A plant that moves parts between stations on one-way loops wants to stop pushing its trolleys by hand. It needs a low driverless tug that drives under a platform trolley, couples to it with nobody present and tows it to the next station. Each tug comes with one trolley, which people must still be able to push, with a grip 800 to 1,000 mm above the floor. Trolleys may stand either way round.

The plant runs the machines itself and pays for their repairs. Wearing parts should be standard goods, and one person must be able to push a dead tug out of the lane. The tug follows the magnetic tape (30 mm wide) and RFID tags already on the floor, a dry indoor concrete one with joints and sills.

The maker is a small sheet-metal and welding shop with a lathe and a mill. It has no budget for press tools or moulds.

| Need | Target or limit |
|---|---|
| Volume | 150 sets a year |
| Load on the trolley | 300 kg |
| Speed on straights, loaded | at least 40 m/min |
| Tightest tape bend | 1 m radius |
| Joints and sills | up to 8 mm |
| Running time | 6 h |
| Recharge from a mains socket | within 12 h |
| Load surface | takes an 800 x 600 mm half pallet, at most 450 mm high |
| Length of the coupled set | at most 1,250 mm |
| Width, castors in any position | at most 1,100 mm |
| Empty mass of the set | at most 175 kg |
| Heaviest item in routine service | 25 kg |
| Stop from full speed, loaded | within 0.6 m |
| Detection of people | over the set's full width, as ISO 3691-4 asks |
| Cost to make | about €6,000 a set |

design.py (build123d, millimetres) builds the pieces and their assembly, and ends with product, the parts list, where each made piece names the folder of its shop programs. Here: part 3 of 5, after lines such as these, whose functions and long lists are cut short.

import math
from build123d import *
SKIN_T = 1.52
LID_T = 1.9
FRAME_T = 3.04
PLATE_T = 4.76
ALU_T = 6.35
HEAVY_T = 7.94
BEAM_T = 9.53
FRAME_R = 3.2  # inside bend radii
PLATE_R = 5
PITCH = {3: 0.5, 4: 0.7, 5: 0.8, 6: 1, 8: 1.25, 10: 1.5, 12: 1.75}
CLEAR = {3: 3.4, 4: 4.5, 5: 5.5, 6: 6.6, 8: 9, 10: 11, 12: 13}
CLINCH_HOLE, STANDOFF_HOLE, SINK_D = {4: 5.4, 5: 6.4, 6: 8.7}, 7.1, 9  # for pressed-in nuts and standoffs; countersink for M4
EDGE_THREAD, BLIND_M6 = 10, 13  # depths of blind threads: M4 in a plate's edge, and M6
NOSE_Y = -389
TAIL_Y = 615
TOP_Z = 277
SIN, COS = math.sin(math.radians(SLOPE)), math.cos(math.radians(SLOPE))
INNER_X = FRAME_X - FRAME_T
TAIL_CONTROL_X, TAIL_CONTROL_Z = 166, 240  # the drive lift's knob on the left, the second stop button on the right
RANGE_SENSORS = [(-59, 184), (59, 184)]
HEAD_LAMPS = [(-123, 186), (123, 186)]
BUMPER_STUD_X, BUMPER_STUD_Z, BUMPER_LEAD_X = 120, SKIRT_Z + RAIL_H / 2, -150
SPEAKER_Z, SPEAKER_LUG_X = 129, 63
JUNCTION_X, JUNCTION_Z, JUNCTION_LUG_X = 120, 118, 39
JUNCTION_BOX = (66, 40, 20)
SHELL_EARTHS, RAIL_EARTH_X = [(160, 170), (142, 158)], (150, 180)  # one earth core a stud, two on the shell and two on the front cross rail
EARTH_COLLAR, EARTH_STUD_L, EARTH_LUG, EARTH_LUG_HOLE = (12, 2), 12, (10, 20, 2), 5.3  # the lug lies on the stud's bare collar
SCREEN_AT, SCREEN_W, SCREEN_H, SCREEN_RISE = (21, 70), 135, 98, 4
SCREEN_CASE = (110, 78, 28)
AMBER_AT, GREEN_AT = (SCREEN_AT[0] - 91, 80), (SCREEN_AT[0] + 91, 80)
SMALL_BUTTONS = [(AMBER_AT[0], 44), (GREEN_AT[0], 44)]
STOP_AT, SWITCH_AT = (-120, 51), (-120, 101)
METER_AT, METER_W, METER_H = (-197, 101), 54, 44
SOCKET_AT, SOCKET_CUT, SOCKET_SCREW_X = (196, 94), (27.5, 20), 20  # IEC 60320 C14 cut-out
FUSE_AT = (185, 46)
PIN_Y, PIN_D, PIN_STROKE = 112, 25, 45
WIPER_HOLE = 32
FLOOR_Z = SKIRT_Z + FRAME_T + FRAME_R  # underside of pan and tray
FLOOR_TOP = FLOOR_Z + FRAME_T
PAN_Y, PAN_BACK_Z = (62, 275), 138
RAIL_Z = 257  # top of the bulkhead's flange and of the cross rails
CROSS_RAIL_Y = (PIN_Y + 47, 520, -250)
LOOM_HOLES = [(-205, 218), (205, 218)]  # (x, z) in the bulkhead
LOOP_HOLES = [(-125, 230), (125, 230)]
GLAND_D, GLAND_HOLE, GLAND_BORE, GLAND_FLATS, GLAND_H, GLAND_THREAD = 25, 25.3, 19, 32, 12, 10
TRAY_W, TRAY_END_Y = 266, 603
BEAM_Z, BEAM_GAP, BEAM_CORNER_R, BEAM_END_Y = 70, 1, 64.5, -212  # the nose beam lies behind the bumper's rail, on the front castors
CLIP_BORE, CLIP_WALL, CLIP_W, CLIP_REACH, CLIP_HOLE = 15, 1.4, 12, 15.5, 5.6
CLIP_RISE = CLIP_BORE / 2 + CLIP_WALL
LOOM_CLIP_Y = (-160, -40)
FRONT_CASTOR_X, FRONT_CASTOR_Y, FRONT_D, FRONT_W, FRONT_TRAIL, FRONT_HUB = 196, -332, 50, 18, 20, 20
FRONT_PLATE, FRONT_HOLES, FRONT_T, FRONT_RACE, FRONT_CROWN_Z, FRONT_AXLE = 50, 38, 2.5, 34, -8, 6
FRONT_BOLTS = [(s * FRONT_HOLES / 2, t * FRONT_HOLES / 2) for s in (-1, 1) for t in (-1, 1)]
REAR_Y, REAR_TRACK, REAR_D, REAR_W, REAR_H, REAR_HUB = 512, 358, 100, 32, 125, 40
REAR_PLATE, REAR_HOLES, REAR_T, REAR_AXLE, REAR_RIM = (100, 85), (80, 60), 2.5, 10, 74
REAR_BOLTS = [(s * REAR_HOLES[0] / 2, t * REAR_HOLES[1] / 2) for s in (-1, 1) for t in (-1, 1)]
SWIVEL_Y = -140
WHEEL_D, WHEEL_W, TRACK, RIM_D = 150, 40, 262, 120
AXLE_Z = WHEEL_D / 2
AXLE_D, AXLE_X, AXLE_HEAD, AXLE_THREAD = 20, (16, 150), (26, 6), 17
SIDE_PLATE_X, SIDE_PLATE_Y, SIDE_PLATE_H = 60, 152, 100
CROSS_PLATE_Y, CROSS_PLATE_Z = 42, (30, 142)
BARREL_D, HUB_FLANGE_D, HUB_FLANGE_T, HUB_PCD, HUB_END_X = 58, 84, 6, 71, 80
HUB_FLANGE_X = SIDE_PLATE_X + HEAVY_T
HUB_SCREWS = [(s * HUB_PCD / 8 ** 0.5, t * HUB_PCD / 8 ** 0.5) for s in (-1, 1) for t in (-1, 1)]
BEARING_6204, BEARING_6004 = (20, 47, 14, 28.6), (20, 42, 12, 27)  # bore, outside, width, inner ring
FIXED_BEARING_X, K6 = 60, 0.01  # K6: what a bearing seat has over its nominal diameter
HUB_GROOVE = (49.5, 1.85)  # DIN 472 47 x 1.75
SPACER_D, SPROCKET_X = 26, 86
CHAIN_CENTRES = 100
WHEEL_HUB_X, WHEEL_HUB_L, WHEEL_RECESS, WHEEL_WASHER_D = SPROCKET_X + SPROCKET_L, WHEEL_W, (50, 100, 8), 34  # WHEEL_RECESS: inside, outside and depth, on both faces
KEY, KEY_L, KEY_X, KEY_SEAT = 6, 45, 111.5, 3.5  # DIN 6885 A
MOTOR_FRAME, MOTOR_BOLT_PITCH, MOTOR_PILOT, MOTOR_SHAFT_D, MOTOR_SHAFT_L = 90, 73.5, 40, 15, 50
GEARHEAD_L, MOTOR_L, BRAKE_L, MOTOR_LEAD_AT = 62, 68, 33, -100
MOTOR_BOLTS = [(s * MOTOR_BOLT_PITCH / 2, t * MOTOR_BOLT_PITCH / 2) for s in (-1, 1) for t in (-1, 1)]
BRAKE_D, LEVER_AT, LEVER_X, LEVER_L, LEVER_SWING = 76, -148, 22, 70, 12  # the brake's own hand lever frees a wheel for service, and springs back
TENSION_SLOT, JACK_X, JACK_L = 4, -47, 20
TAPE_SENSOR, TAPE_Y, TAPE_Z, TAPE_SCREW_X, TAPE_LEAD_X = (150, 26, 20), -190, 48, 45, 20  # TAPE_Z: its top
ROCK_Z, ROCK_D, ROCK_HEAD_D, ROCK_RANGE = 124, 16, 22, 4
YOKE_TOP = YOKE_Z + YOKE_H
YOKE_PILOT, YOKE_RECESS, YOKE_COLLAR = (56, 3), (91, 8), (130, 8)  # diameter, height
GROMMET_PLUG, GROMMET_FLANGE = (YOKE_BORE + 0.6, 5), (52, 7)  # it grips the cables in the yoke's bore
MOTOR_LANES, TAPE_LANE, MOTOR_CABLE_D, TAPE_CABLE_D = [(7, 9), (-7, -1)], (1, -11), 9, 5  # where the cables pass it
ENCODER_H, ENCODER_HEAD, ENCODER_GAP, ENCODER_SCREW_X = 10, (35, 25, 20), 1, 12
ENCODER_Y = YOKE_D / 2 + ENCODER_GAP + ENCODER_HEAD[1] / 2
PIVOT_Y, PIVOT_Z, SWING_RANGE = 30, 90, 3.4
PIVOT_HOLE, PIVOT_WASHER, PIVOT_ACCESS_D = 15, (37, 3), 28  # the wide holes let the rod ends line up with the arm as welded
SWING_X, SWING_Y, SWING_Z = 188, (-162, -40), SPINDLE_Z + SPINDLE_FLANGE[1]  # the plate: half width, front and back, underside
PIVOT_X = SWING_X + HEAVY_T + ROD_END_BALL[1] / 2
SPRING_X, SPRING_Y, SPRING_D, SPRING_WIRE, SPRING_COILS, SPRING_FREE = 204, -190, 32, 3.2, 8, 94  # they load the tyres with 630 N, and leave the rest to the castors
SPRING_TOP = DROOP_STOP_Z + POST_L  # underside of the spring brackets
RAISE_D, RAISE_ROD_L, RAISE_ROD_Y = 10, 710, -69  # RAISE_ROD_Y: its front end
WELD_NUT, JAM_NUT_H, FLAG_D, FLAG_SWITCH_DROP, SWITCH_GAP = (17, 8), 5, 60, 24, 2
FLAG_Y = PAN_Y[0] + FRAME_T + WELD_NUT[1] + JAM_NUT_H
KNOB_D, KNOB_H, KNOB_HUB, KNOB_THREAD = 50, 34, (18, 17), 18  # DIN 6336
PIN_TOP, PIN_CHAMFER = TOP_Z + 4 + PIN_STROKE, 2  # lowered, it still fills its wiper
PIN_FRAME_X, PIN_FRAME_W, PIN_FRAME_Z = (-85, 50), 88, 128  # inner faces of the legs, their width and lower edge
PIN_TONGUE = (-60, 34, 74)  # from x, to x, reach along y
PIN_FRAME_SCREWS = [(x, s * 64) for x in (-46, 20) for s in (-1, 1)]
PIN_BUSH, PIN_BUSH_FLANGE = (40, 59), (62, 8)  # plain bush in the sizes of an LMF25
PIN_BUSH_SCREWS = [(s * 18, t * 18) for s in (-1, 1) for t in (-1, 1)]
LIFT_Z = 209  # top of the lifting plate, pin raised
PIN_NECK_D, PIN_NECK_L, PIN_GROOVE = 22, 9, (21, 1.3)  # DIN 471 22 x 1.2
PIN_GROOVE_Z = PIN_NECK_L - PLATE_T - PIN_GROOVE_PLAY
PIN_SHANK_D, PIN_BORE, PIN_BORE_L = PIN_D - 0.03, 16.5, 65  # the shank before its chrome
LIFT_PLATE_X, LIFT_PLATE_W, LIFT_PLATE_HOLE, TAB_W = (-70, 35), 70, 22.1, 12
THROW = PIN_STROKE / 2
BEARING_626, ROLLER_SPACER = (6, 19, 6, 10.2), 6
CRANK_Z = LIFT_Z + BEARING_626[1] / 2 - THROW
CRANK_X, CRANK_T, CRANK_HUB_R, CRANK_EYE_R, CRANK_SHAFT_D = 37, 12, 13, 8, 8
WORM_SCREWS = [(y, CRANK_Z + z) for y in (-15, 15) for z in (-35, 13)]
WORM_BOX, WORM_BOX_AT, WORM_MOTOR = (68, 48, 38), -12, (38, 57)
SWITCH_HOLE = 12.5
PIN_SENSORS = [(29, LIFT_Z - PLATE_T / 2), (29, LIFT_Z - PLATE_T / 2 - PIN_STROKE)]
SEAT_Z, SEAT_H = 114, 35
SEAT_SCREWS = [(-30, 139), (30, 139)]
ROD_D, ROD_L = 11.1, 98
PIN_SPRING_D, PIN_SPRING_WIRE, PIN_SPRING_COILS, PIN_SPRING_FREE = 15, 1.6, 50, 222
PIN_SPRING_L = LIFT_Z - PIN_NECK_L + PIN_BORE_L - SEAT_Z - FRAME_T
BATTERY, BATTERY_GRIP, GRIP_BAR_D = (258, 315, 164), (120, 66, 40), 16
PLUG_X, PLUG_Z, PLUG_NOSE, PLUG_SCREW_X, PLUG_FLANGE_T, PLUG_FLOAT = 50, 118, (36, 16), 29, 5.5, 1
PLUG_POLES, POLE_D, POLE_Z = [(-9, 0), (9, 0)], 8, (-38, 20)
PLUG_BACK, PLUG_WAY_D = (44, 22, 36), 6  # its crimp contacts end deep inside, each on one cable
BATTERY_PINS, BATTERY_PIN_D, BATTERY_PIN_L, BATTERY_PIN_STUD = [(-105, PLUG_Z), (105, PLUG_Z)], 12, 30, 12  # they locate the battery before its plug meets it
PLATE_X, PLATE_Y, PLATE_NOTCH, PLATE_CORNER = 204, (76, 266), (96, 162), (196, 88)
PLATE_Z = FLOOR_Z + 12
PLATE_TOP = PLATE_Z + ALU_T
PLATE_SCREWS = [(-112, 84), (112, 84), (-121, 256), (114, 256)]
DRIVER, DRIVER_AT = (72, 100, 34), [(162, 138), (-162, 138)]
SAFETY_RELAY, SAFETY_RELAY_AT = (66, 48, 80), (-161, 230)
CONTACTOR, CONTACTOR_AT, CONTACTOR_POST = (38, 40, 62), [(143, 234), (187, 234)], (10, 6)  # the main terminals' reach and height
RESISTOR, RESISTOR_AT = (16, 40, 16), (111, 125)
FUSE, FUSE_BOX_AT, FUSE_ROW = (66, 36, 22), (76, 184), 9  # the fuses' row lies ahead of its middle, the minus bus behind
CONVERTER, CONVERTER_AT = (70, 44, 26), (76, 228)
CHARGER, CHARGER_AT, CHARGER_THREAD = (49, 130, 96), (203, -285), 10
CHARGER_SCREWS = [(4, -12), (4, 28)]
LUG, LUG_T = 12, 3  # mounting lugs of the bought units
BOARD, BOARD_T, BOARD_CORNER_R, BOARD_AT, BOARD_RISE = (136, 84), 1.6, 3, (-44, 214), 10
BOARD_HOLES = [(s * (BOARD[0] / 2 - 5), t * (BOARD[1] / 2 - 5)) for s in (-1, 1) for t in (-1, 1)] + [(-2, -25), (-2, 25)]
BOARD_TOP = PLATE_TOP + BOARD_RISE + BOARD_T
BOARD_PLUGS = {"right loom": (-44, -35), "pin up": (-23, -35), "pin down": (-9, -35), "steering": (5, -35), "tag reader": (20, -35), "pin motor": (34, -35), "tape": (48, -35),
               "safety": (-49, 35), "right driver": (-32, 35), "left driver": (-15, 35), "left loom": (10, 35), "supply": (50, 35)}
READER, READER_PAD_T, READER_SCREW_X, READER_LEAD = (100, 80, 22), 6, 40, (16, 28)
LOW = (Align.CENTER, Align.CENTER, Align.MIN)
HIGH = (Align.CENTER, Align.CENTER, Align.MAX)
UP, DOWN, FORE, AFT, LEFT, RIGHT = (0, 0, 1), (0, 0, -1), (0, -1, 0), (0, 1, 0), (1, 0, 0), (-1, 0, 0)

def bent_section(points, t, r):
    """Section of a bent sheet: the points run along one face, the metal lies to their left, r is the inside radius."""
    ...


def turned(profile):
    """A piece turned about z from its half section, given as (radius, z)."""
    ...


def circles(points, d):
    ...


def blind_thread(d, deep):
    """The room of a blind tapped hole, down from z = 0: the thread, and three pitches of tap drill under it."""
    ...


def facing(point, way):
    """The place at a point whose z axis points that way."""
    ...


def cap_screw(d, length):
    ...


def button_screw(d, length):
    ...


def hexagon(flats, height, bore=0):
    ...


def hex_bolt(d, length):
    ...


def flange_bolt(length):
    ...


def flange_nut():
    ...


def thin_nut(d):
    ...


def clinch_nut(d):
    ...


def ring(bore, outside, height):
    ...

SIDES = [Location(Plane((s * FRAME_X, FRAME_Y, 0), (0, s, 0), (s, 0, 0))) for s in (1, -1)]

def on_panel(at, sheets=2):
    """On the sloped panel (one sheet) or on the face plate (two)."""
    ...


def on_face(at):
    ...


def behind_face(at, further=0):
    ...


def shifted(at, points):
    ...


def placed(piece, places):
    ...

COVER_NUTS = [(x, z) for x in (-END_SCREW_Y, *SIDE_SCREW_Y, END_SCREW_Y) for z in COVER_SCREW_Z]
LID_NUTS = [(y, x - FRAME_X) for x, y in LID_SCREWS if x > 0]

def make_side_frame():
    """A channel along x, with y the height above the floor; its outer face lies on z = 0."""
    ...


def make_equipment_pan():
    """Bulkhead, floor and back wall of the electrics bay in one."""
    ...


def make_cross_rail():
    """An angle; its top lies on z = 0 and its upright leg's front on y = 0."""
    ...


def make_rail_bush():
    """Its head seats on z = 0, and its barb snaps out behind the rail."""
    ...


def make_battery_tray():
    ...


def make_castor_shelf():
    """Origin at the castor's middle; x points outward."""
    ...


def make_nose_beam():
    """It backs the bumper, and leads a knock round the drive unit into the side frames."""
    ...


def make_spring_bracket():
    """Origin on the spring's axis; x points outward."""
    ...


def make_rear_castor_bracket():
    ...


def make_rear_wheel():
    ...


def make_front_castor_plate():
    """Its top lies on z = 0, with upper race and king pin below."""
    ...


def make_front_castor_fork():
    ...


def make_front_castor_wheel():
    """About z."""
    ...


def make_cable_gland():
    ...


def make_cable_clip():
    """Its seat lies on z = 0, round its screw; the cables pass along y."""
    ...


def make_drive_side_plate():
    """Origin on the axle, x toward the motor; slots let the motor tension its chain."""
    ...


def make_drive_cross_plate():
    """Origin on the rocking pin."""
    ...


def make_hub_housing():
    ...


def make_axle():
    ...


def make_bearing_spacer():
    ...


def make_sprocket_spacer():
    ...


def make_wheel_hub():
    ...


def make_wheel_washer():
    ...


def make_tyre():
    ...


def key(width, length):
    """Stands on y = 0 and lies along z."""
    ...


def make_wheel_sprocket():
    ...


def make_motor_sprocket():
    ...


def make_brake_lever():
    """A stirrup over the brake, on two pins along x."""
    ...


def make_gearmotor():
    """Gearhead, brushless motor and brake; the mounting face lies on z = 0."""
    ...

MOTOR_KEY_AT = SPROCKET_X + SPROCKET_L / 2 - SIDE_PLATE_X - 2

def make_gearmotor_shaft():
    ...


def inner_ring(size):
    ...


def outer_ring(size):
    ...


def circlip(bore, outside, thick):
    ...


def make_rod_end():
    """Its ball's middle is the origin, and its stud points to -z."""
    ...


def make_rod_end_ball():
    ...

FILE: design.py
# ---------------------------------------------------------------- pin unit


def make_pin_frame():
    """An upturned U whose tongues lie on the frame's rails; z is the height above the floor."""
    far, near = PIN_FRAME_X
    with BuildPart() as frame:
        extrude(Plane.XZ * bent_section([(far, PIN_FRAME_Z), (far, RAIL_Z), (near, RAIL_Z), (near, PIN_FRAME_Z)], PLATE_T, PLATE_R), PIN_FRAME_W / 2, both=True)
        with BuildSketch(Plane.XY.offset(RAIL_Z)):
            with Locations((PIN_TONGUE[0], 0)):
                RectangleRounded(PIN_TONGUE[1] - PIN_TONGUE[0], 2 * PIN_TONGUE[2], 5, align=(Align.MIN, Align.CENTER))
        extrude(amount=PLATE_T)
        with BuildSketch(Plane.XY.offset(RAIL_Z)):
            Circle(PIN_BUSH[0] / 2 + 0.15)
            add(circles(PIN_BUSH_SCREWS, 5))  # tapped M5
            add(circles(PIN_FRAME_SCREWS, CLEAR[6] + 0.9))
        extrude(amount=PLATE_T, mode=Mode.SUBTRACT)
        with BuildSketch(Plane.YZ.offset(far)):  # guide slot, switches, and holes for the driver
            with Locations((0, LIFT_Z + 3)):
                RectangleRounded(TAB_W + 0.8, LIFT_Z, 2, align=(Align.CENTER, Align.MAX))
            add(circles(PIN_SENSORS, SWITCH_HOLE))
            add(circles(WORM_SCREWS, 6.5))
            add(circles(SEAT_SCREWS, CLEAR[6] + 0.4))
        extrude(amount=-PLATE_T, mode=Mode.SUBTRACT)
        with BuildSketch(Plane.YZ.offset(near)):
            add(circles([(0, CRANK_Z)], 14))
            add(circles(SEAT_SCREWS, CLEAR[6] + 0.4))
        extrude(amount=PLATE_T, mode=Mode.SUBTRACT)
        with Locations(*[facing((near, y, z), RIGHT) for y, z in WORM_SCREWS]):
            CounterSinkHole(CLEAR[4] / 2, SINK_D / 2, PLATE_T, 90)
    return frame.part


def make_spring_seat():
    """The lower U; its underside lies on z = 0."""
    far, near = PIN_FRAME_X
    with BuildPart() as seat:
        extrude(Plane.XZ * bent_section([(far, SEAT_H), (far, 0), (near, 0), (near, SEAT_H)], FRAME_T, FRAME_R), PIN_FRAME_W / 2, both=True)
        extrude(Plane.YZ * circles([(y, z - SEAT_Z) for y, z in SEAT_SCREWS], CLINCH_HOLE[6]), 100, both=True, mode=Mode.SUBTRACT)
        Cylinder(CLEAR[6] / 2, FRAME_T, align=LOW, mode=Mode.SUBTRACT)
    return seat.part


def tow_pin_profile(stock=0):
    """z = 0 is the lower end; stock is what grinding takes off the shank."""
    r, neck, root, bore = PIN_SHANK_D / 2 + stock, PIN_NECK_D / 2, PIN_GROOVE[0] / 2, PIN_BORE / 2
    top, groove = PIN_TOP - LIFT_Z + PIN_NECK_L, PIN_GROOVE_Z
    return [(bore + 0.5, 0), (neck - 0.5, 0), (neck, 0.5), (neck, groove - PIN_GROOVE[1]), (root, groove - PIN_GROOVE[1]), (root, groove), (neck, groove), (neck, PIN_NECK_L),
            (r, PIN_NECK_L), (r, top - PIN_CHAMFER - stock), (r - PIN_CHAMFER - stock, top), (0, top), (0, PIN_BORE_L), (bore, PIN_BORE_L), (bore, 0.5)]


def make_tow_pin():
    return turned(tow_pin_profile())


def make_lifting_plate():
    with BuildPart() as plate:
        with BuildSketch():
            with Locations((LIFT_PLATE_X[0], 0)):
                RectangleRounded(LIFT_PLATE_X[1] - LIFT_PLATE_X[0], LIFT_PLATE_W, 2, align=(Align.MIN, Align.CENTER))
            Rectangle(PLATE_T + 2 - PIN_FRAME_X[0], TAB_W, align=(Align.MAX, Align.CENTER))
            Circle(LIFT_PLATE_HOLE / 2, mode=Mode.SUBTRACT)  # reamed
        extrude(amount=PLATE_T)
    return plate.part


def spring_rod_profile():
    r = ROD_D / 2
    return [(0, 0), (r - 0.3, 0), (r, 0.3), (r, ROD_L - 4), (r - 2, ROD_L), (0, ROD_L)]


def make_spring_rod():
    with BuildPart() as rod:
        add(turned(spring_rod_profile()))
        add(Rot(180, 0, 0) * blind_thread(6, BLIND_M6), mode=Mode.SUBTRACT)
    return rod.part


def make_pin_spring():
    return ring(PIN_SPRING_D - 2 * PIN_SPRING_WIRE, PIN_SPRING_D, PIN_SPRING_L)


def crank_outline():
    lean = math.asin((CRANK_HUB_R - CRANK_EYE_R) / THROW)
    a, b = Vector(math.sin(lean), math.cos(lean)), Vector(math.sin(lean), -math.cos(lean))
    eye = Vector(THROW, 0)
    with BuildSketch() as outline:
        with BuildLine():
            ThreePointArc(a * CRANK_HUB_R, (-CRANK_HUB_R, 0), b * CRANK_HUB_R)
            Line(b * CRANK_HUB_R, eye + b * CRANK_EYE_R)
            ThreePointArc(eye + b * CRANK_EYE_R, (THROW + CRANK_EYE_R, 0), eye + a * CRANK_EYE_R)
            Line(eye + a * CRANK_EYE_R, a * CRANK_HUB_R)
        make_face()
    return outline.sketch


def make_crank():
    with BuildPart() as crank:
        extrude(crank_outline(), CRANK_T)
        Cylinder(CRANK_SHAFT_D / 2, CRANK_T, align=LOW, mode=Mode.SUBTRACT)
        extrude(circles([(THROW, 0)], 6), CRANK_T, mode=Mode.SUBTRACT)  # tapped M6
        with Locations(facing((0, 0, CRANK_T / 2), RIGHT)):  # tapped M5, on the shaft's flat
            Cylinder(2.5, CRANK_HUB_R, align=LOW, mode=Mode.SUBTRACT)
    return crank.part


def make_linear_bush():
    """Its flange's seat lies on z = 0, its sleeve below."""
    a, b, c, t = PIN_D / 2 + 0.02, PIN_BUSH[0] / 2, PIN_BUSH_FLANGE[0] / 2, PIN_BUSH_FLANGE[1]
    with BuildPart() as bush:
        add(turned([(a, t - PIN_BUSH[1]), (b - 0.8, t - PIN_BUSH[1]), (b, t - PIN_BUSH[1] + 0.8), (b, 0), (c, 0), (c, t), (a, t)]))
        with Locations(*[(x, y, t) for x, y in PIN_BUSH_SCREWS]):
            CounterBoreHole(CLEAR[5] / 2, 4.5, 5.1, t)
    return bush.part


def make_pin_gearmotor():
    """Its mounting face lies on z = 0, the motor toward -x."""
    with BuildPart() as motor:
        with BuildSketch():
            with Locations((WORM_BOX_AT, 0)):
                RectangleRounded(*WORM_BOX[:2], 3)
        extrude(amount=-WORM_BOX[2])
        Cylinder(6.5, 1, align=LOW)
        with Locations(facing((WORM_BOX_AT - WORM_BOX[0] / 2, 0, -WORM_BOX[2] / 2), RIGHT)):
            Cylinder(WORM_MOTOR[0] / 2 - 0.25, WORM_MOTOR[1], align=LOW)
        Cylinder(CRANK_SHAFT_D / 2 + 0.03, 60, mode=Mode.SUBTRACT)
        extrude(circles([(z - CRANK_Z, y) for y, z in WORM_SCREWS], 4), -6, mode=Mode.SUBTRACT)
    return motor.part

def make_pin_gearmotor_shaft():
    r = CRANK_SHAFT_D / 2 - 0.01
    with BuildPart() as shaft:
        add(turned([(0, -29.9), (r, -29.9), (r, 14.6), (r - 0.4, 15), (0, 15)]))
        with Locations((-3, 0, 3)):
            Box(2, 8, 12, align=(Align.MAX, Align.CENTER, Align.MIN), mode=Mode.SUBTRACT)
    return shaft.part


def make_wiper():
    a, b, c = PIN_D / 2, WIPER_HOLE / 2, WIPER_HOLE / 2 + 2.5
    return turned([(a + 1.5, -1.5), (c, -1.5), (c, 0), (b, 0), (b, LID_T), (c, LID_T), (c, LID_T + 1.5), (a + 1.5, LID_T + 1.5), (a - 0.1, LID_T), (a - 0.1, LID_T - 1)])


# ---------------------------------------------------------------- electrics


def lug_holes(size, along_y=False):
    reach = size[along_y] / 2 + LUG / 2
    return [(0, -reach), (0, reach)] if along_y else [(-reach, 0), (reach, 0)]


def boxed_unit(size, along_y=False, hole=CLEAR[4]):
    """A bought unit's case on its base, with a lug at each end."""
    with BuildPart() as unit:
        Box(*size, align=LOW)
        fillet(unit.edges().filter_by(Axis.Z), 2)
        with BuildSketch():
            RectangleRounded(*((size[0] - 6, size[1] + 2 * LUG) if along_y else (size[0] + 2 * LUG, size[1] - 6)), 3)
            add(circles(lug_holes(size, along_y), hole), mode=Mode.SUBTRACT)
        extrude(amount=LUG_T)
    return unit.part


def make_motor_driver():
    with BuildPart() as driver:
        add(boxed_unit(DRIVER, True))
        with Locations((0, 0, DRIVER[2])):  # cooling ribs between the two terminal rows
            with GridLocations(8, 0, 8, 1):
                Box(4, 56, 8, align=HIGH, mode=Mode.SUBTRACT)
    return driver.part


def make_contactor():
    reach, high = CONTACTOR_POST
    with BuildPart() as contactor:
        add(boxed_unit(CONTACTOR, True))
        extrude(Plane.XY.offset(CONTACTOR[2]) * circles([(0, -reach), (0, reach)], 12), high)  # main terminals
    return contactor.part


def make_precharge_resistor():
    return boxed_unit(RESISTOR, True)


def make_charger():
    """A closed case, which stands on z = 0."""
    with BuildPart() as charger:
        Box(*CHARGER, align=LOW)
        fillet(charger.edges().filter_by(Axis.Z), 3)
        with Locations(*[(s * CHARGER[0] / 2, 0, CHARGER[2] / 2) for s in (-1, 1)]):  # cooling ribs
            with GridLocations(0, 10, 1, 11):
                Box(8, 5, CHARGER[2], mode=Mode.SUBTRACT)
        extrude(circles(CHARGER_SCREWS, 5), CHARGER_THREAD, mode=Mode.SUBTRACT)
    return charger.part


def make_earth_stud():
    (collar, high), top = EARTH_COLLAR, EARTH_COLLAR[1] + EARTH_STUD_L
    return turned([(0, 0), (collar / 2, 0), (collar / 2, high), (2.5, high), (2.5, top - 0.5), (2, top), (0, top)])


def make_earth_nut():
    """Its captive conical spring washer lies pressed flat on z = 0."""
    with BuildPart() as piece:
        add(hexagon(8, 6, 5))
        add(ring(5, 11, 1.2))
    return piece.part


def make_earth_lug():
    width, length, thick = EARTH_LUG
    with BuildPart() as lug:
        with BuildSketch():
            with Locations((0, (width - length) / 2)):
                SlotOverall(length, width, rotation=90)
            Circle(EARTH_LUG_HOLE / 2, mode=Mode.SUBTRACT)
        extrude(amount=thick)
    return lug.part


def make_safety_relay():
    return boxed_unit(SAFETY_RELAY)


def make_main_fuse():
    return boxed_unit(FUSE)


def make_converter():
    return boxed_unit(CONVERTER)


def make_terminal_box():
    return boxed_unit(JUNCTION_BOX, hole=6)


def make_speaker():
    """Its rim lies on z = 0, its magnet and voice board above."""
    with BuildPart() as speaker:
        add(turned([(41, 0), (45, 0), (45, LUG_T), (43, LUG_T), (24, 20), (24, 32), (0, 32), (0, 14), (18, 14)]))
        with BuildSketch():
            SlotCenterToCenter(2 * SPEAKER_LUG_X, 16)
            Circle(43, mode=Mode.SUBTRACT)
            add(circles([(-SPEAKER_LUG_X, 0), (SPEAKER_LUG_X, 0)], 6), mode=Mode.SUBTRACT)
        extrude(amount=LUG_T)
    return speaker.part


def make_weld_stud():
    return turned([(0, 0), (2.75, 0), (2.75, 0.8), (2, 0.8), (2, 9.6), (1.6, 10), (0, 10)])


UNITS = [*[(at, DRIVER, True) for at in DRIVER_AT], *[(at, CONTACTOR, True) for at in CONTACTOR_AT], (RESISTOR_AT, RESISTOR, True),
         (SAFETY_RELAY_AT, SAFETY_RELAY, False), (FUSE_BOX_AT, FUSE, False), (CONVERTER_AT, CONVERTER, False)]
UNIT_SCREWS = [p for at, size, along_y in UNITS for p in shifted(at, lug_holes(size, along_y))]


def make_electrics_plate():
    with BuildPart() as plate:
        with BuildSketch():
            with Locations((0, PLATE_Y[0])):
                Rectangle(2 * PLATE_X + 6, PLATE_Y[1] - PLATE_Y[0], align=(Align.CENTER, Align.MIN))
            Rectangle(2 * PLATE_NOTCH[0], 2 * PLATE_NOTCH[1], mode=Mode.SUBTRACT)
            with Locations((-PLATE_X - 3, PLATE_Y[0]), (PLATE_X + 3, PLATE_Y[0])):  # it is lifted out past the rod ends' studs
                Rectangle(2 * (PLATE_X + 3 - PLATE_CORNER[0]), 2 * (PLATE_CORNER[1] - PLATE_Y[0]), mode=Mode.SUBTRACT)
            fillet(vertices(), 4)
            add(circles(PLATE_SCREWS, CLEAR[5] + 0.3), mode=Mode.SUBTRACT)
            add(circles(UNIT_SCREWS, 4), mode=Mode.SUBTRACT)  # tapped M4
            add(circles(shifted(BOARD_AT, BOARD_HOLES), 3), mode=Mode.SUBTRACT)  # tapped M3
        extrude(amount=ALU_T)
    return plate.part


def make_control_board():
    with BuildPart() as board:
        with BuildSketch():
            RectangleRounded(*BOARD, BOARD_CORNER_R)
            add(circles(BOARD_HOLES, 3.2), mode=Mode.SUBTRACT)
        extrude(amount=BOARD_T)
    return board.part


def make_board_standoff():
    with BuildPart() as standoff:
        add(hexagon(5.5, BOARD_RISE))
        Cylinder(1.5, 6, align=HIGH)
        with Locations((0, 0, BOARD_RISE)):
            Cylinder(1.5, 7, align=HIGH, mode=Mode.SUBTRACT)
    return standoff.part


def make_battery():
    """Its front face lies on y = 0, with the socket and two guide bushes in it; back and top have a bar to grip."""
    (length, width, deep), socket = BATTERY_GRIP, (PLUG_X, PLUG_Z - FLOOR_TOP)
    grips = [Location(Plane((0, BATTERY[1], BATTERY[2] - width / 2 - 12), LEFT, AFT)), Location(Plane((0, BATTERY[1] / 2, BATTERY[2]), AFT, UP))]
    with BuildPart() as battery:
        Box(*BATTERY, align=(Align.CENTER, Align.MIN, Align.MIN))
        fillet(battery.edges().filter_by(Axis.Y), 6)
        with BuildSketch(Plane.XZ):
            with Locations(socket):
                RectangleRounded(PLUG_NOSE[0] + 0.6, PLUG_NOSE[1] + 0.6, 2)
        extrude(amount=-20, mode=Mode.SUBTRACT)
        extrude(Plane.XZ * circles(shifted(socket, PLUG_POLES), POLE_D), POLE_Z[0] + FRAME_T - 1, mode=Mode.SUBTRACT)
        extrude(Plane.XZ * circles(shifted((0, -FLOOR_TOP), BATTERY_PINS), BATTERY_PIN_D + 0.2), -BATTERY_PIN_L - 2, mode=Mode.SUBTRACT)
        with Locations(*grips):
            Box(length, width, deep, align=HIGH, mode=Mode.SUBTRACT)
            with Locations(facing((0, 0, -GRIP_BAR_D / 2 - 1), LEFT)):
                Cylinder(GRIP_BAR_D / 2, length)
    return battery.part


def make_battery_guide_pin():
    """Its shoulder seats on z = 0, with its stud below; it has a tapered nose, and flats for a spanner."""
    r = BATTERY_PIN_D / 2
    with BuildPart() as pin:
        add(turned([(0, -BATTERY_PIN_STUD), (2.4, -BATTERY_PIN_STUD), (3, 0.6 - BATTERY_PIN_STUD), (3, 0), (r, 0), (r, BATTERY_PIN_L - 8), (2, BATTERY_PIN_L), (0, BATTERY_PIN_L)]))
        with Locations((-r, 0, 2), (r, 0, 2)):
            Box(2, BATTERY_PIN_D, 7, align=LOW, mode=Mode.SUBTRACT)
    return pin.part


def make_battery_plug():
    """Its flange seats on z = 0; its nose goes through the wall, and its housing shrouds the contacts above."""
    with BuildPart() as plug:
        with BuildSketch():
            RectangleRounded(2 * PLUG_SCREW_X + 12, PLUG_BACK[1], 3)
            add(circles([(-PLUG_SCREW_X, 0), (PLUG_SCREW_X, 0)], CLEAR[3]), mode=Mode.SUBTRACT)
        extrude(amount=PLUG_FLANGE_T)
        Box(*PLUG_BACK, align=LOW)
        with BuildSketch():
            RectangleRounded(*PLUG_NOSE, 2)
        extrude(amount=-12)
        with BuildSketch(Plane.XY.offset(-12)):
            RectangleRounded(*PLUG_NOSE, 2)
        with BuildSketch(Plane.XY.offset(-22)):  # its tapered tip centres it in the battery's socket
            RectangleRounded(PLUG_NOSE[0] - 7, PLUG_NOSE[1] - 6, 2)
        loft()
        extrude(Plane.XY.offset(POLE_Z[0]) * circles(PLUG_POLES, POLE_D), POLE_Z[1] - POLE_Z[0], mode=Mode.SUBTRACT)
        extrude(circles(PLUG_POLES, PLUG_WAY_D), PLUG_BACK[2], mode=Mode.SUBTRACT)
    return plug.part


def make_battery_plug_pole():
    r, (tip, tail) = POLE_D / 2, POLE_Z
    return turned([(0, tip), (r - 1, tip), (r, tip + 1), (r, tail), (0, tail)])


def make_reader_pad():
    with BuildPart() as pad:
        with BuildSketch():
            RectangleRounded(READER[0] + 4, READER[1] + 4, 6)
            add(circles([(-READER_SCREW_X, 0), (READER_SCREW_X, 0)], 6), mode=Mode.SUBTRACT)
            add(circles([READER_LEAD], 8), mode=Mode.SUBTRACT)
        extrude(amount=READER_PAD_T)
    return pad.part


def make_tag_reader():
    with BuildPart() as reader:
        with BuildSketch():
            RectangleRounded(*READER[:2], 5)
        extrude(amount=-READER[2])
        with Locations(*[facing((s * READER_SCREW_X, 0, -READER[2]), DOWN) for s in (-1, 1)]):
            CounterBoreHole(CLEAR[3] / 2, 3.5, 12)
    return reader.part


# ---------------------------------------------------------------- places of the hidden parts

SWIVEL = Pos(0, SWIVEL_Y, 0)
AXLES = [SWIVEL * Rot(0, 0, turn) * Location(Plane((0, 0, AXLE_Z), AFT, LEFT)) for turn in (0, 180)]  # left, right: z outward, x toward the motor
MOTORS = [axle * Pos(CHAIN_CENTRES, 0, SIDE_PLATE_X) for axle in AXLES]
CROSS_PLATES = [SWIVEL * Rot(0, 0, turn) * Location((0, -CROSS_PLATE_Y, ROCK_Z), (90, 0, 0)) for turn in (0, 180)]  # front, rear
TAPE = SWIVEL * Location((0, TAPE_Y, TAPE_Z), (180, 0, 0))
ROD_ENDS = [Location(Plane((s * PIVOT_X, PIVOT_Y, PIVOT_Z), UP, FORE)) for s in (1, -1)]
PIVOT_SEATS = [facing((s * PIVOT_X, y, PIVOT_Z), way) for y, way in ((PAN_Y[0], FORE), (PAN_Y[0] + FRAME_T, AFT)) for s in (1, -1)]
POSTS = [facing((s * SPRING_X, SPRING_Y, SPRING_TOP), DOWN) for s in (1, -1)]
SCREWED_CLIPS = [SWIVEL * Rot(0, 0, turn) * Pos(CLIP_REACH, -CROSS_PLATE_Y - HEAVY_T / 2, CROSS_PLATE_Z[1]) for turn in (0, 180)]
STUD_CLIPS = [Location(Plane((s * INNER_X, y, LOOM_HOLES[0][1] + CLIP_REACH), UP, (-s, 0, 0))) for s in (1, -1) for y in LOOM_CLIP_Y]
GROMMET_Z = YOKE_TOP - YOKE_RECESS[1]
RAISE = Location((TAIL_CONTROL_X, 0, TAIL_CONTROL_Z), (-90, 0, 0))  # its z is the vehicle's y
KNOB_Y = RAISE_ROD_Y + RAISE_ROD_L - KNOB_THREAD
FLAG_SWITCH = facing((TAIL_CONTROL_X, FLAG_Y - SWITCH_GAP, TAIL_CONTROL_Z - FLAG_SWITCH_DROP), AFT)
STOP_BUTTONS = [on_panel(STOP_AT), Location((-TAIL_CONTROL_X, TAIL_Y, TAIL_CONTROL_Z), (-90, 0, 0))]
EARTHS = [*map(behind_face, SHELL_EARTHS), *[Pos(x, CROSS_RAIL_Y[2] + 18, RAIL_Z) for x in RAIL_EARTH_X]]
FRONT_CASTORS = [Location((s * FRONT_CASTOR_X, FRONT_CASTOR_Y, BEAM_Z), (0, 0, -90)) for s in (1, -1)]
FRONT_WHEELS = [castor * facing((-FRONT_TRAIL, 0, FRONT_D / 2 - BEAM_Z), AFT) for castor in FRONT_CASTORS]
PIN_UNIT = Pos(0, PIN_Y, 0)
WORM = PIN_UNIT * Location(Plane((PIN_FRAME_X[1] + PLATE_T, 0, CRANK_Z), UP, RIGHT))
CRANK = PIN_UNIT * Location(Plane((CRANK_X + CRANK_T, 0, CRANK_Z), UP, RIGHT))
REAR_CASTORS = [Location((s * REAR_TRACK / 2, REAR_Y, REAR_H), (0, 0, 90)) for s in (1, -1)]
PIN_SENSOR_X = LIFT_PLATE_X[0] - SWITCH_GAP
SWITCHES = [facing((PIN_SENSOR_X, PIN_Y + y, z), LEFT) for y, z in PIN_SENSORS]
SWITCH_REACH = PIN_SENSOR_X - PIN_FRAME_X[0]  # how far each stands out of its plate
ROLLER = CRANK * Pos(THROW, 0, CRANK_T + ROLLER_SPACER)
PLUG = Location((PLUG_X, PAN_Y[1] - FRAME_T, PLUG_Z), (90, 0, 0))
STRAP = Location((0, TRAY_END_Y, REAR_H + HEAVY_T / 2), (-90, 0, 0))


def along(places, z, y=0):
    return [place * Pos(0, y, z) for place in places]


def on_plate(points, z=0):
    return [Pos(x, y, PLATE_TOP + z) for x, y in points]


# ---------------------------------------------------------------- words for the product's description

STEEL, SHEET_STEEL, SHAFT_STEEL, ACETAL = "mild steel S235", "steel DC01", "steel C45", "acetal (POM)"
ALUMINIUM, SHEET_ALUMINIUM = "aluminium 6061-T6", "aluminium 5052-H32"
WHITE, GREY, ZINC, BLACKENED, BARE, BLACK = "white paint", "dark grey paint", "zinc steel", "blackened steel", "#55554b oiled steel", "black plastic"
ON_PANEL, UNDER_PANEL = (0, -SIN, COS), (0, SIN, -COS)
OUTWARD, INWARD = {1: LEFT, 2: RIGHT}, {1: RIGHT, 2: LEFT}


def made(material, finish, *names):
    return {name: {"folder": name.lower().replace(" ", "_").replace("-", "_"), "material": material, "finish": finish} for name in names}


def standard(kind, *names, **more):
    return {name: {"bought": kind, **more} for name in names}


def unit(name, kind, material, finish, grams, threads=None, **more):
    return standard(kind, name, material=material, finish=finish, grams=grams, **({"threads": threads} if threads else {}), **more)


def threads(male, d, start, end, points=((0, 0),), pitch=None):
    return [{"male": male, "d": d, "pitch": pitch or PITCH[d], "from": [x, y, start], "to": [x, y, end]} for x, y in points]


def each(name, last, first=1):
    return [f"{name}-{i}" for i in range(first, last + 1)]


def one(i, *names):
    return [f"{name}-{i}" for name in names]


def share(name, i, n):
    """The i-th run of n copies."""
    return each(name, i * n, (i - 1) * n + 1)


def joined(how, others, *copies):
    return [[other, copy, how] for other in others for copy in copies]


def put(copies, way=None, travel=40):
    return {"put": [copies] if isinstance(copies, str) else copies, **({"from": way, "travel": travel} if way else {})}


def built(name, steps, way, travel):
    """What is built aside first, and then goes in as one."""
    return [{"group": name, "steps": steps}, put("@" + name, way, travel)]


def behind_bulkhead(copy, inward):
    """Down into the electrics bay, out under the side frame's flange, and forward onto its thread."""
    return {"put": [copy], "path": [(0, 30, 0), (50 * inward[0], 0, 0), (0, 0, 220)]}


def hinge(name, on, moves, at, axis, **more):
    return {"name": name, "type": "hinge", "on": on, "moves": moves, "at": at, "axis": axis, **more}


def slide(name, on, moves, at, axis, travel, **more):
    return {"name": name, "type": "slide", "on": on, "moves": moves, "at": at, "axis": axis, "range": travel, **more}


def spot(place, x=0, y=0, z=0):
    return tuple(round(v, 2) for v in (place * Pos(x, y, z)).position)


# ---------------------------------------------------------------- cables

BEND = 3.3  # bend radius, in cable diameters
RED, BLUE, SHEATH, ORANGE, YELLOW, BROWN, EARTH = "red plastic", "blue plastic", "grey plastic", "orange plastic", "yellow plastic", "brown plastic", "#7ab828 plastic"
BOX_Y = NOSE_Y + SKIN_T + JUNCTION_BOX[2]  # the terminal boxes' backs
DRESS_Y = BOX_Y + 20  # where the front leads turn into them
LOOM_START_Z, LOOM_RISE_X, LOOM_RISE_Y = JUNCTION_Z - 12, 160, (-335, -285, -225)
LOOM_X, LOOM_Z = LOOM_HOLES[1]
LOOP_X, LOOP_Z = LOOP_HOLES[1]
CLIP_Z = CROSS_PLATE_Z[1] + CLIP_RISE
MOTOR_CABLE_Z, TAPE_CABLE_Z = CLIP_Z - 2.8, CLIP_Z + 4.6  # the front clip holds the tape sensor's cable over the motor's
GROMMET_TOP = GROMMET_Z + GROMMET_FLANGE[1]
LOOP_R, LOOP_LEAN = 68, 18  # the free loops over the swing plate: 7.5 diameters, and how many degrees forward their first run slants
LOOP_TOP = GROMMET_TOP + LOOP_R


def cable(d, finish, *way):
    """Straight from corner to corner, with a bend at each. A body's name says where the corners after it lie, and a number gives the next one a radius of its own."""
    body, radius, corners = "chassis", None, []
    for item in way:
        if isinstance(item, str):
            body = item
        elif isinstance(item, (int, float)):
            radius = item
        else:
            corners.append((body, Vector(item), radius or BEND * d))
            radius = None
    ways = [(b[1] - a[1]).normalized() for a, b in zip(corners, corners[1:])]
    marks = [(*corners[0][:2], ways[0])]
    for (body, p, r), a, b in zip(corners[1:], ways, ways[1:]):
        reach = r * math.tan(math.radians(a.get_angle(b)) / 2)
        for mark in [(body, p - a * reach, a), (body, p + b * reach, b)] if reach > 0.5 else [(body, p, b)]:
            if (mark[1] - marks[-1][1]).length > 3:
                marks.append(mark)
    marks.append((*corners[-1][:2], ways[-1]))
    return {"d": d, "finish": finish, "through": [[body, [round(v, 2) for v in p], [round(v, 3) for v in way]] for body, p, way in marks]}


def behind(place, deep, lead=14):
    """A fitting's terminals, and the first corner of its lead."""
    return spot(place, z=-deep), spot(place, z=-deep - lead)


def to_box(side, way):
    """Onto one of a terminal box's sixteen ways."""
    x, z = side * (JUNCTION_X - 28 + 8 * (way % 8)), JUNCTION_Z + 13 - 10 * (way // 8)
    return (x, DRESS_Y, z), (x, BOX_Y, z)


def lead_pair(place, deep, lead, apart, side, way):
    return [cable(1.6, finish, *behind(place * Pos(side * x, 0), deep, lead), *to_box(side, way + k)) for k, (finish, x) in enumerate(((RED, -apart), (BLACK, apart)))]


def loom_run(side, dx, dz, end_y):
    """Through both clips on the side frame, and through the bulkhead."""
    clip, gland, z = side * (INNER_X - CLIP_RISE + dx), side * (LOOM_X + dx), LOOM_Z + dz
    return (clip, LOOM_RISE_Y[2] - dx / 2, z), (clip, LOOM_CLIP_Y[1] + 20, z), (gland, PAN_Y[0] - 35, z), (gland, end_y, z)


def loom(side, dx, dz, end_y):
    """From a terminal box up to the side frame, and along it."""
    start, low = side * (JUNCTION_X + 15 + dx), LOOM_START_Z + dz
    rise = (start, BOX_Y, low), (start, LOOM_RISE_Y[0] - dz, low), (side * (LOOM_RISE_X + dx), LOOM_RISE_Y[1] - dz - dx / 2, LOOM_Z + dz)
    return *rise, *loom_run(side, dx, dz, end_y)


def top_of(at, size, x=0, y=0):
    return at[0] + x, at[1] + y, PLATE_TOP + size[2]


def on_charger(x, y):
    return CHARGER_AT[0] + x, CHARGER_AT[1] + y, BEAM_Z + BEAM_T + CHARGER[2]


def on_post(contactor, end, x=0, y=0):
    """A contactor's front (-1) or rear (1) main terminal."""
    return top_of(CONTACTOR_AT[contactor], (0, 0, CONTACTOR[2] + CONTACTOR_POST[1]), x, end * CONTACTOR_POST[0] + y)


def on_board(plug):
    return *shifted(BOARD_AT, [BOARD_PLUGS[plug]])[0], BOARD_TOP


def on_fuse(x):
    return top_of(FUSE_BOX_AT, FUSE, x, -FUSE_ROW)


def on_bus(x):
    return top_of(FUSE_BOX_AT, FUSE, x, FUSE_ROW)


def from_pole(pole, end):
    """From the battery plug's plus (0) or minus (1) contact, out of its housing and down to the fuse block."""
    x = PLUG_POLES[pole][0]
    return spot(PLUG, x, 0, POLE_Z[1]), spot(PLUG, x, 0, PLUG_BACK[2] + 4), *down_to(end, PLUG_Z)


def from_earth(stud, lead):
    """The end of an earth lug, and the first corner of its core."""
    end, z = EARTH_LUG[0] / 2 - EARTH_LUG[1], EARTH_COLLAR[1] + EARTH_LUG[2] / 2
    return spot(EARTHS[stud], 0, end, z), spot(EARTHS[stud], 0, end - lead, z)


def down_to(end, z):
    return (end[0], end[1], z), end


def arch(start, end, z):
    return start, (start[0], start[1], z), *down_to(end, z)


def through_swivel(end, z, lane):
    """Through the front (-1) or rear (1) clip of the drive housing, along the cross-head's channel, and up through the yoke's grommet. So far nothing twists."""
    clip, up = SWIVEL_Y + end * (CROSS_PLATE_Y + HEAVY_T / 2), (lane[0], SWIVEL_Y + lane[1])
    return (0, clip + end * 24, z), (0, clip, z), "yoke", (*up, z), (*up, GROMMET_TOP)


def free_loop(side, lane, wide, back_y, gland, radii):
    """From the grommet up and away to the far side, round, and across to the bulkhead's gland. It is clipped nowhere, so that its whole length takes the swivel's twist."""
    x, y = lane[0], SWIVEL_Y + lane[1]
    ahead = y - (wide + side * x) * math.tan(math.radians(LOOP_LEAN))
    return ("swing arm", radii[0], (x, y, LOOP_TOP), radii[1], (-side * wide, ahead, LOOP_TOP), radii[2], (-side * wide, back_y, LOOP_TOP - 3),
            "chassis", radii[3], (gland[0], back_y, gland[1]))


def motor_cable(motor, side, lane, back_y, driver_at):
    gland, x, z = spot(motor, 0, MOTOR_FRAME / 2 + 3, MOTOR_LEAD_AT), side * (LOOP_X + 3), LOOP_Z
    end = top_of(driver_at, DRIVER, -side * 24, 13 - DRIVER[1] / 2)
    return cable(MOTOR_CABLE_D, ORANGE, "drive housing", gland, 3 * MOTOR_CABLE_D, (*gland[:2], CLIP_Z + 5), *through_swivel(side, MOTOR_CABLE_Z, lane),
                 *free_loop(side, lane, 148, back_y, (x, z), [LOOP_R] * 4), (x, end[1] + 4, z), end)


def make_cables():
    row = DRIVER[1] / 2 - 11  # a driver's motor terminals lie ahead of its middle, its supply and bus terminals behind
    tape, tape_y = spot(TAPE, TAPE_LEAD_X), SWIVEL_Y - SIDE_PLATE_Y - 10
    encoder = (-ENCODER_HEAD[0] / 2, SWIVEL_Y + ENCODER_Y, SWING_Z - ENCODER_HEAD[2] / 2)
    worm_end = spot(WORM, WORM_BOX_AT - WORM_BOX[0] / 2 - WORM_MOTOR[1] + 12, WORM_MOTOR[0] / 2 - 0.25, -WORM_BOX[2] / 2)
    reader = (*shifted((0, PIN_Y), [READER_LEAD])[0], FLOOR_Z - READER_PAD_T)
    switch_x, small_x = PIN_SENSOR_X - 40, LOOP_X - 5
    live, neutral, earth = (behind(on_panel(SOCKET_AT, 1) * Pos(x, y), 18) for x, y in ((-7, -2), (7, -2), (0, 2)))
    fuse_in, fuse_out = (behind(on_panel(FUSE_AT, 1) * Pos(x, 0), 32) for x in (4, -4))
    flag_lead, flag_x, flag_z = behind(FLAG_SWITCH, 40, 16), LOOM_X - 6.2, LOOM_Z + 1.5
    return [
        # drive supply, 6 mm2
        cable(5, RED, *from_pole(0, on_fuse(-28))),
        cable(5, BLACK, *from_pole(1, on_bus(-17))),
        cable(5, RED, *arch(on_fuse(26), on_post(0, -1), 165)),
        cable(5, RED, *arch(on_post(0, 1), on_post(1, 1), 165)),
        *[cable(5, RED, *arch(on_post(1, -1, x), top_of(at, DRIVER, 26, row), z)) for at, x, z in zip(DRIVER_AT, (3, -3), (165, 174))],
        cable(5, BLACK, *arch(on_bus(28), top_of(DRIVER_AT[0], DRIVER, 12, row), 148)),
        cable(5, BLACK, *down_to(on_bus(-6), 159)[::-1], (-120, 198, 159), *down_to(top_of(DRIVER_AT[1], DRIVER, 10, row), 159)),
        *[cable(2.5, RED, *arch(top_of(RESISTOR_AT, RESISTOR, 0, -end * 12), on_post(1, end, 0, -4.5), z)) for end, z in ((-1, 180), (1, 184))],
        # mains, in sheathed 1 mm2, and charging
        cable(3, BROWN, *live, *fuse_in[::-1]),
        cable(3, BROWN, *fuse_out, on_charger(-17, -35)),
        cable(3, BLUE, *neutral, on_charger(0, -6)),
        cable(3, EARTH, *from_earth(0, 14), (168, -335, 208), (180, -295, 208), *earth[::-1]),
        cable(3.5, EARTH, *from_earth(1, 22), (142, -340, 200), (142, -300, 225), *from_earth(2, 22)[::-1]),
        cable(3, EARTH, *from_earth(3, 13), (RAIL_EARTH_X[1] - 2, -258, 205), on_charger(-17, 32)),
        cable(3.5, RED, *down_to(on_charger(8, 35), LOOM_Z - 3.3)[::-1], *loom_run(1, -3.5, -3.3, FUSE_BOX_AT[1] - 40), *down_to(on_fuse(10), LOOM_Z - 18)),
        cable(3.5, BLACK, *down_to(on_charger(16, 35), LOOM_Z - 4)[::-1], *loom_run(1, 2.5, -4, FUSE_BOX_AT[1] + 5), *down_to(on_bus(17), LOOM_Z - 4)),
        cable(3, YELLOW, *down_to(on_charger(-16, -8), 188)[::-1], (168, -300, 188), *to_box(1, 7)),
        # control supply
        cable(3.5, RED, *loom(-1, -4.8, 1.2, 122), (-100, 166, LOOM_Z), *down_to(on_fuse(-8), LOOM_Z)),
        cable(5, SHEATH, *behind(on_panel(SWITCH_AT) * Pos(-5, 10), 45, 20), *to_box(-1, 6)),
        cable(3.5, RED, *loom(-1, -2.6, -3.6, 206), *down_to(top_of(CONVERTER_AT, CONVERTER, 8), LOOM_Z - 3.6)),
        cable(3.5, BLACK, *arch(on_bus(6), top_of(CONVERTER_AT, CONVERTER, 24, 12), 125)),
        cable(4, SHEATH, *arch(top_of(CONVERTER_AT, CONVERTER, -26, -14), on_board("supply"), 142)),
        cable(4, SHEATH, *arch(top_of(CONVERTER_AT, CONVERTER, -26, -2), top_of(SAFETY_RELAY_AT, SAFETY_RELAY, 2, -8), 206)),
        # stop circuit
        cable(4, YELLOW, *behind(on_panel(STOP_AT) * Pos(5, 0), 45), *to_box(-1, 5)),
        cable(4, YELLOW, (BUMPER_LEAD_X, NOSE_Y + 5, BUMPER_STUD_Z), (BUMPER_LEAD_X, NOSE_Y + 18, BUMPER_STUD_Z), *to_box(-1, 15)),
        cable(4, YELLOW, to_box(1, 10)[1], *[(x, DRESS_Y + 12, z) for x, _, z in (to_box(1, 10)[0], to_box(-1, 10)[0])], to_box(-1, 10)[1]),
        cable(5, YELLOW, *loom(-1, 2.6, -3.4, 205), *down_to(top_of(SAFETY_RELAY_AT, SAFETY_RELAY, -24, 14), LOOM_Z - 3.4)),
        cable(4, YELLOW, spot(STOP_BUTTONS[1], z=-45), (-TAIL_CONTROL_X, CROSS_RAIL_Y[1] - 20, TAIL_CONTROL_Z), *down_to(top_of(SAFETY_RELAY_AT, SAFETY_RELAY, -10, 18), TAIL_CONTROL_Z)),
        cable(3, YELLOW, *flag_lead, (flag_x, flag_lead[1][1], flag_z), (flag_x, 120, flag_z), (150, 200, LOOM_Z + 8), *down_to(top_of(SAFETY_RELAY_AT, SAFETY_RELAY, 12, 18), LOOM_Z + 8)),
        *[cable(4, YELLOW, *arch(top_of(SAFETY_RELAY_AT, SAFETY_RELAY, 26, y), top_of(at, CONTACTOR, -14), z)) for at, y, z in zip(CONTACTOR_AT, (-8, 0), (186, 192))],
        *[cable(4, YELLOW, *arch(top_of(SAFETY_RELAY_AT, SAFETY_RELAY, x, -18), top_of(at, DRIVER, -6, row), z)) for at, x, z in zip(DRIVER_AT, (14, -6), (197, 175))],
        cable(4, SHEATH, *arch(on_board("safety"), top_of(SAFETY_RELAY_AT, SAFETY_RELAY, 26, 18), 175)),
        # panel and face
        cable(8, SHEATH, *loom(1, 0.8, 3, 205), *down_to(on_board("left loom"), LOOM_Z + 3)),
        cable(7, SHEATH, *loom(-1, 1.5, 3.4, 140), *down_to(on_board("right loom"), LOOM_Z + 3.4)),
        cable(4, SHEATH, *behind(on_panel(SCREEN_AT) * Pos(35, 0), SCREEN_CASE[2]), *to_box(1, 0)),
        cable(3, SHEATH, *behind(on_panel(METER_AT, 1), 26), *to_box(-1, 7)),
        *lead_pair(on_face((0, SPEAKER_Z)), SKIN_T + 32, 11, 6, 1, 11),
        cable(3, BLUE, *behind(on_face((0, SPEAKER_Z - 8)), SKIN_T + 32, 11), *to_box(1, 8)),
        *[cable(3, SHEATH, *behind(on_face(at), 24, 17), *to_box(side, 9)) for side, at in zip((-1, 1), RANGE_SENSORS)],
        *[lead for side, lamp, button, head_lamp in zip((-1, 1), (AMBER_AT, GREEN_AT), SMALL_BUTTONS, HEAD_LAMPS) for lead in (
            *lead_pair(on_panel(lamp), 40, 14, 5, side, 3), *lead_pair(on_panel(button), 20, 14, 1.5, side, 1), *lead_pair(on_face(head_lamp), 20, 21, 4, side, 13))],
        # drivers, pin unit and sensors
        cable(4, BLUE, *down_to(on_board("left driver"), 134)[::-1], (30, 204, 134), (120, 204, 134), *down_to(top_of(DRIVER_AT[0], DRIVER, -24, row), 134)),
        cable(4, BLUE, *arch(on_board("right driver"), top_of(DRIVER_AT[1], DRIVER, 33, row), 130)),
        cable(4, SHEATH, worm_end, (worm_end[0], 158, worm_end[2]), (on_board("pin motor")[0] + 20, 162, 108), *down_to(on_board("pin motor"), 108)),
        *[cable(4, BLACK, (switch_x, PIN_Y + y, z), (switch_x - 16, PIN_Y + y, z), (switch_x - 16, 168, z), (on_board(plug)[0] - 19, 168, z), *down_to(on_board(plug), z)) for plug, (y, z) in zip(("pin up", "pin down"), PIN_SENSORS)],
        cable(5, BLACK, *arch(reader, on_board("tag reader"), 106)),
        # to the drive unit: 0.6 m hang free between grommet and gland, which a quarter turn twists by 150 degrees a metre
        *[motor_cable(*args) for args in zip(MOTORS, (1, -1), MOTOR_LANES, (-19, -29), DRIVER_AT)],
        cable(TAPE_CABLE_D, BLACK, "drive housing", tape, (*tape[:2], TAPE_Z + 18), (tape[0], tape_y, 95), (tape[0], tape_y, 135), (-6, SWIVEL_Y - 105, TAPE_CABLE_Z + 3), *through_swivel(-1, TAPE_CABLE_Z, TAPE_LANE),
              *free_loop(1, TAPE_LANE, 158, -9, (small_x, LOOP_Z), (40, LOOP_R + 10, LOOP_R + 10, LOOP_R - 10)), (small_x, 100, LOOP_Z), (small_x - 8, 164, 168), (40, 164, 168), *down_to(on_board("tape"), 168)),
        cable(4, BLACK, "swing arm", encoder, (-70, *encoder[1:]), "chassis", (-small_x, PAN_Y[0] - 40, LOOP_Z), (-small_x, 95, LOOP_Z), (-small_x, 125, 186), (10 - small_x, 164, 186), *down_to(on_board("steering"), 186)),
    ]


if __name__ == "__main__":
    assembly = Compound(children=[
        *placed(make_side_frame(), SIDES),  # Side frame
        *placed(clinch_nut(5), [side * facing((x, z, -FRAME_T), DOWN) for side in SIDES for x, z in COVER_NUTS]),  # Cover clinch nut
        *placed(clinch_nut(5), [side * facing((x, TOP_Z - FRAME_T, z), FORE) for side in SIDES for x, z in LID_NUTS]),  # Lid clinch nut
        *placed(clinch_nut(6), [facing((x, PIN_Y + y, RAIL_Z - FRAME_T), DOWN) for x, y in PIN_FRAME_SCREWS]),  # Rail clinch nut
        make_equipment_pan(),  # Equipment pan-1
        *placed(make_cross_rail(), [Pos(0, y, RAIL_Z) for y in CROSS_RAIL_Y]),  # Cross rail
        Pos(0, PAN_Y[1], FLOOR_Z) * make_battery_tray(),  # Battery tray-1
        *placed(make_castor_shelf(), [Location((s * REAR_TRACK / 2, REAR_Y, REAR_H + HEAVY_T / 2), (0, 90 - 90 * s, 0)) for s in (1, -1)]),  # Castor shelf

        Pos(0, 0, BEAM_Z) * make_nose_beam(),  # Nose beam-1
        *placed(make_spring_bracket(), [Location((s * SPRING_X, SPRING_Y, SPRING_TOP), (0, 0, 90 - 90 * s)) for s in (1, -1)]),  # Spring bracket
        *placed(make_rod_end(), ROD_ENDS),  # Rod end
        *placed(make_rod_end_ball(), ROD_ENDS),  # Rod end ball
        *placed(ring(CLEAR[12], *PIVOT_WASHER), PIVOT_SEATS),  # Rod end washer
        *placed(thin_nut(12), along(PIVOT_SEATS, PIVOT_WASHER[1])),  # Rod end nut
        *placed(make_cable_clip(), SCREWED_CLIPS + STUD_CLIPS),  # Cable clip
        *placed(button_screw(4, 10), along(SCREWED_CLIPS, 2 * CLIP_WALL)),  # Clip screw
        *placed(make_weld_stud(), STUD_CLIPS),  # Clip stud
        *placed(flange_nut(), along(STUD_CLIPS, 2 * CLIP_WALL)),  # Clip nut
        *placed(make_rail_bush(), [facing((s * TAIL_CONTROL_X, CROSS_RAIL_Y[1], TAIL_CONTROL_Z), FORE) for s in (1, -1)]),  # Rail bush
        *placed(make_cable_gland(), [facing((x, PAN_Y[0], z), FORE) for x, z in LOOM_HOLES + LOOP_HOLES]),  # Cable gland
        *placed(hexagon(GLAND_FLATS, 5, GLAND_D), [facing((x, PAN_Y[0] + FRAME_T, z), AFT) for x, z in LOOM_HOLES + LOOP_HOLES]),  # Gland nut
        *placed(ring(5, STANDOFF_HOLE, PLATE_Z - FLOOR_Z), [Pos(x, y, FLOOR_Z) for x, y in PLATE_SCREWS]),  # Plate standoff
        *placed(make_rear_castor_bracket(), REAR_CASTORS),  # Rear castor bracket
        *placed(make_rear_wheel(), REAR_CASTORS),  # Rear wheel
        *placed(hex_bolt(8, 12), [c * facing((x, y, -REAR_T), DOWN) for c in REAR_CASTORS for x, y in REAR_BOLTS]),  # Rear castor bolt
        *placed(make_front_castor_plate(), FRONT_CASTORS),  # Front castor plate
        *placed(make_front_castor_fork(), FRONT_CASTORS),  # Front castor fork
        *placed(make_front_castor_wheel(), FRONT_WHEELS),  # Front castor wheel
        *placed(cap_screw(5, 10), [c * facing((x, y, -FRONT_T), DOWN) for c in FRONT_CASTORS for x, y in FRONT_BOLTS]),  # Front castor screw
        *placed(make_drive_side_plate(), along(AXLES, SIDE_PLATE_X)),  # Drive side plate
        *placed(make_drive_cross_plate(), CROSS_PLATES),  # Drive cross plate
        *placed(hex_bolt(6, JACK_L), [c * facing((JACK_X, AXLE_Z - ROCK_Z, CHAIN_CENTRES - MOTOR_FRAME / 2 - CROSS_PLATE_Y - JACK_L), DOWN) for c in CROSS_PLATES]),  # Jack screw
        *placed(thin_nut(6), [c * facing((JACK_X, AXLE_Z - ROCK_Z, 0), DOWN) for c in CROSS_PLATES]),  # Jack nut
        *placed(make_hub_housing(), AXLES),  # Hub housing
        *placed(cap_screw(6, 14), [a * Pos(x, y, HUB_FLANGE_X + HUB_FLANGE_T) for a in AXLES for x, y in HUB_SCREWS]),  # Hub screw
        *placed(outer_ring(BEARING_6204), along(AXLES, FIXED_BEARING_X)),  # Fixed bearing outer ring
        *placed(inner_ring(BEARING_6204), along(AXLES, FIXED_BEARING_X)),  # Fixed bearing inner ring
        *placed(outer_ring(BEARING_6004), along(AXLES, AXLE_X[0])),  # Floating bearing outer ring
        *placed(inner_ring(BEARING_6004), along(AXLES, AXLE_X[0])),  # Floating bearing inner ring
        *placed(circlip(41, HUB_GROOVE[0], 1.75), along(AXLES, FIXED_BEARING_X + BEARING_6204[2] + 0.05)),  # Hub circlip
        *placed(make_axle(), AXLES),  # Axle
        *placed(make_bearing_spacer(), along(AXLES, AXLE_X[0] + BEARING_6004[2])),  # Bearing spacer
        *placed(make_sprocket_spacer(), along(AXLES, FIXED_BEARING_X + BEARING_6204[2])),  # Sprocket spacer
        *placed(key(KEY, KEY_L), along(AXLES, KEY_X, AXLE_D / 2 - KEY_SEAT)),  # Axle key
        *placed(make_wheel_sprocket(), along(AXLES, SPROCKET_X)),  # Wheel sprocket
        *placed(make_wheel_hub(), [place * Rot(0, 0, 90) for place in along(AXLES, WHEEL_HUB_X)]),  # Wheel hub
        *placed(make_tyre(), along(AXLES, TRACK / 2)),  # Tyre
        *placed(make_wheel_washer(), along(AXLES, WHEEL_HUB_X + WHEEL_HUB_L)),  # Wheel washer
        *placed(circlip(8.1, 14.8, 2), along(AXLES, WHEEL_HUB_X + WHEEL_HUB_L + PLATE_T)),  # Wheel lock washer
        *placed(hex_bolt(8, 20), along(AXLES, WHEEL_HUB_X + WHEEL_HUB_L + PLATE_T + 2)),  # Wheel bolt
        *placed(make_gearmotor(), MOTORS),  # Gearmotor
        *placed(make_gearmotor_shaft(), MOTORS),  # Gearmotor shaft
        *placed(make_brake_lever(), along(MOTORS, LEVER_AT)),  # Brake lever
        *placed(flange_bolt(20), [m * Pos(x, y, HEAVY_T) for m in MOTORS for x, y in MOTOR_BOLTS]),  # Gearmotor screw
        *placed(key(5, 20), along(MOTORS, MOTOR_KEY_AT, MOTOR_SHAFT_D / 2 - 3)),  # Motor key
        *placed(make_motor_sprocket(), along(MOTORS, SPROCKET_X - SIDE_PLATE_X)),  # Motor sprocket
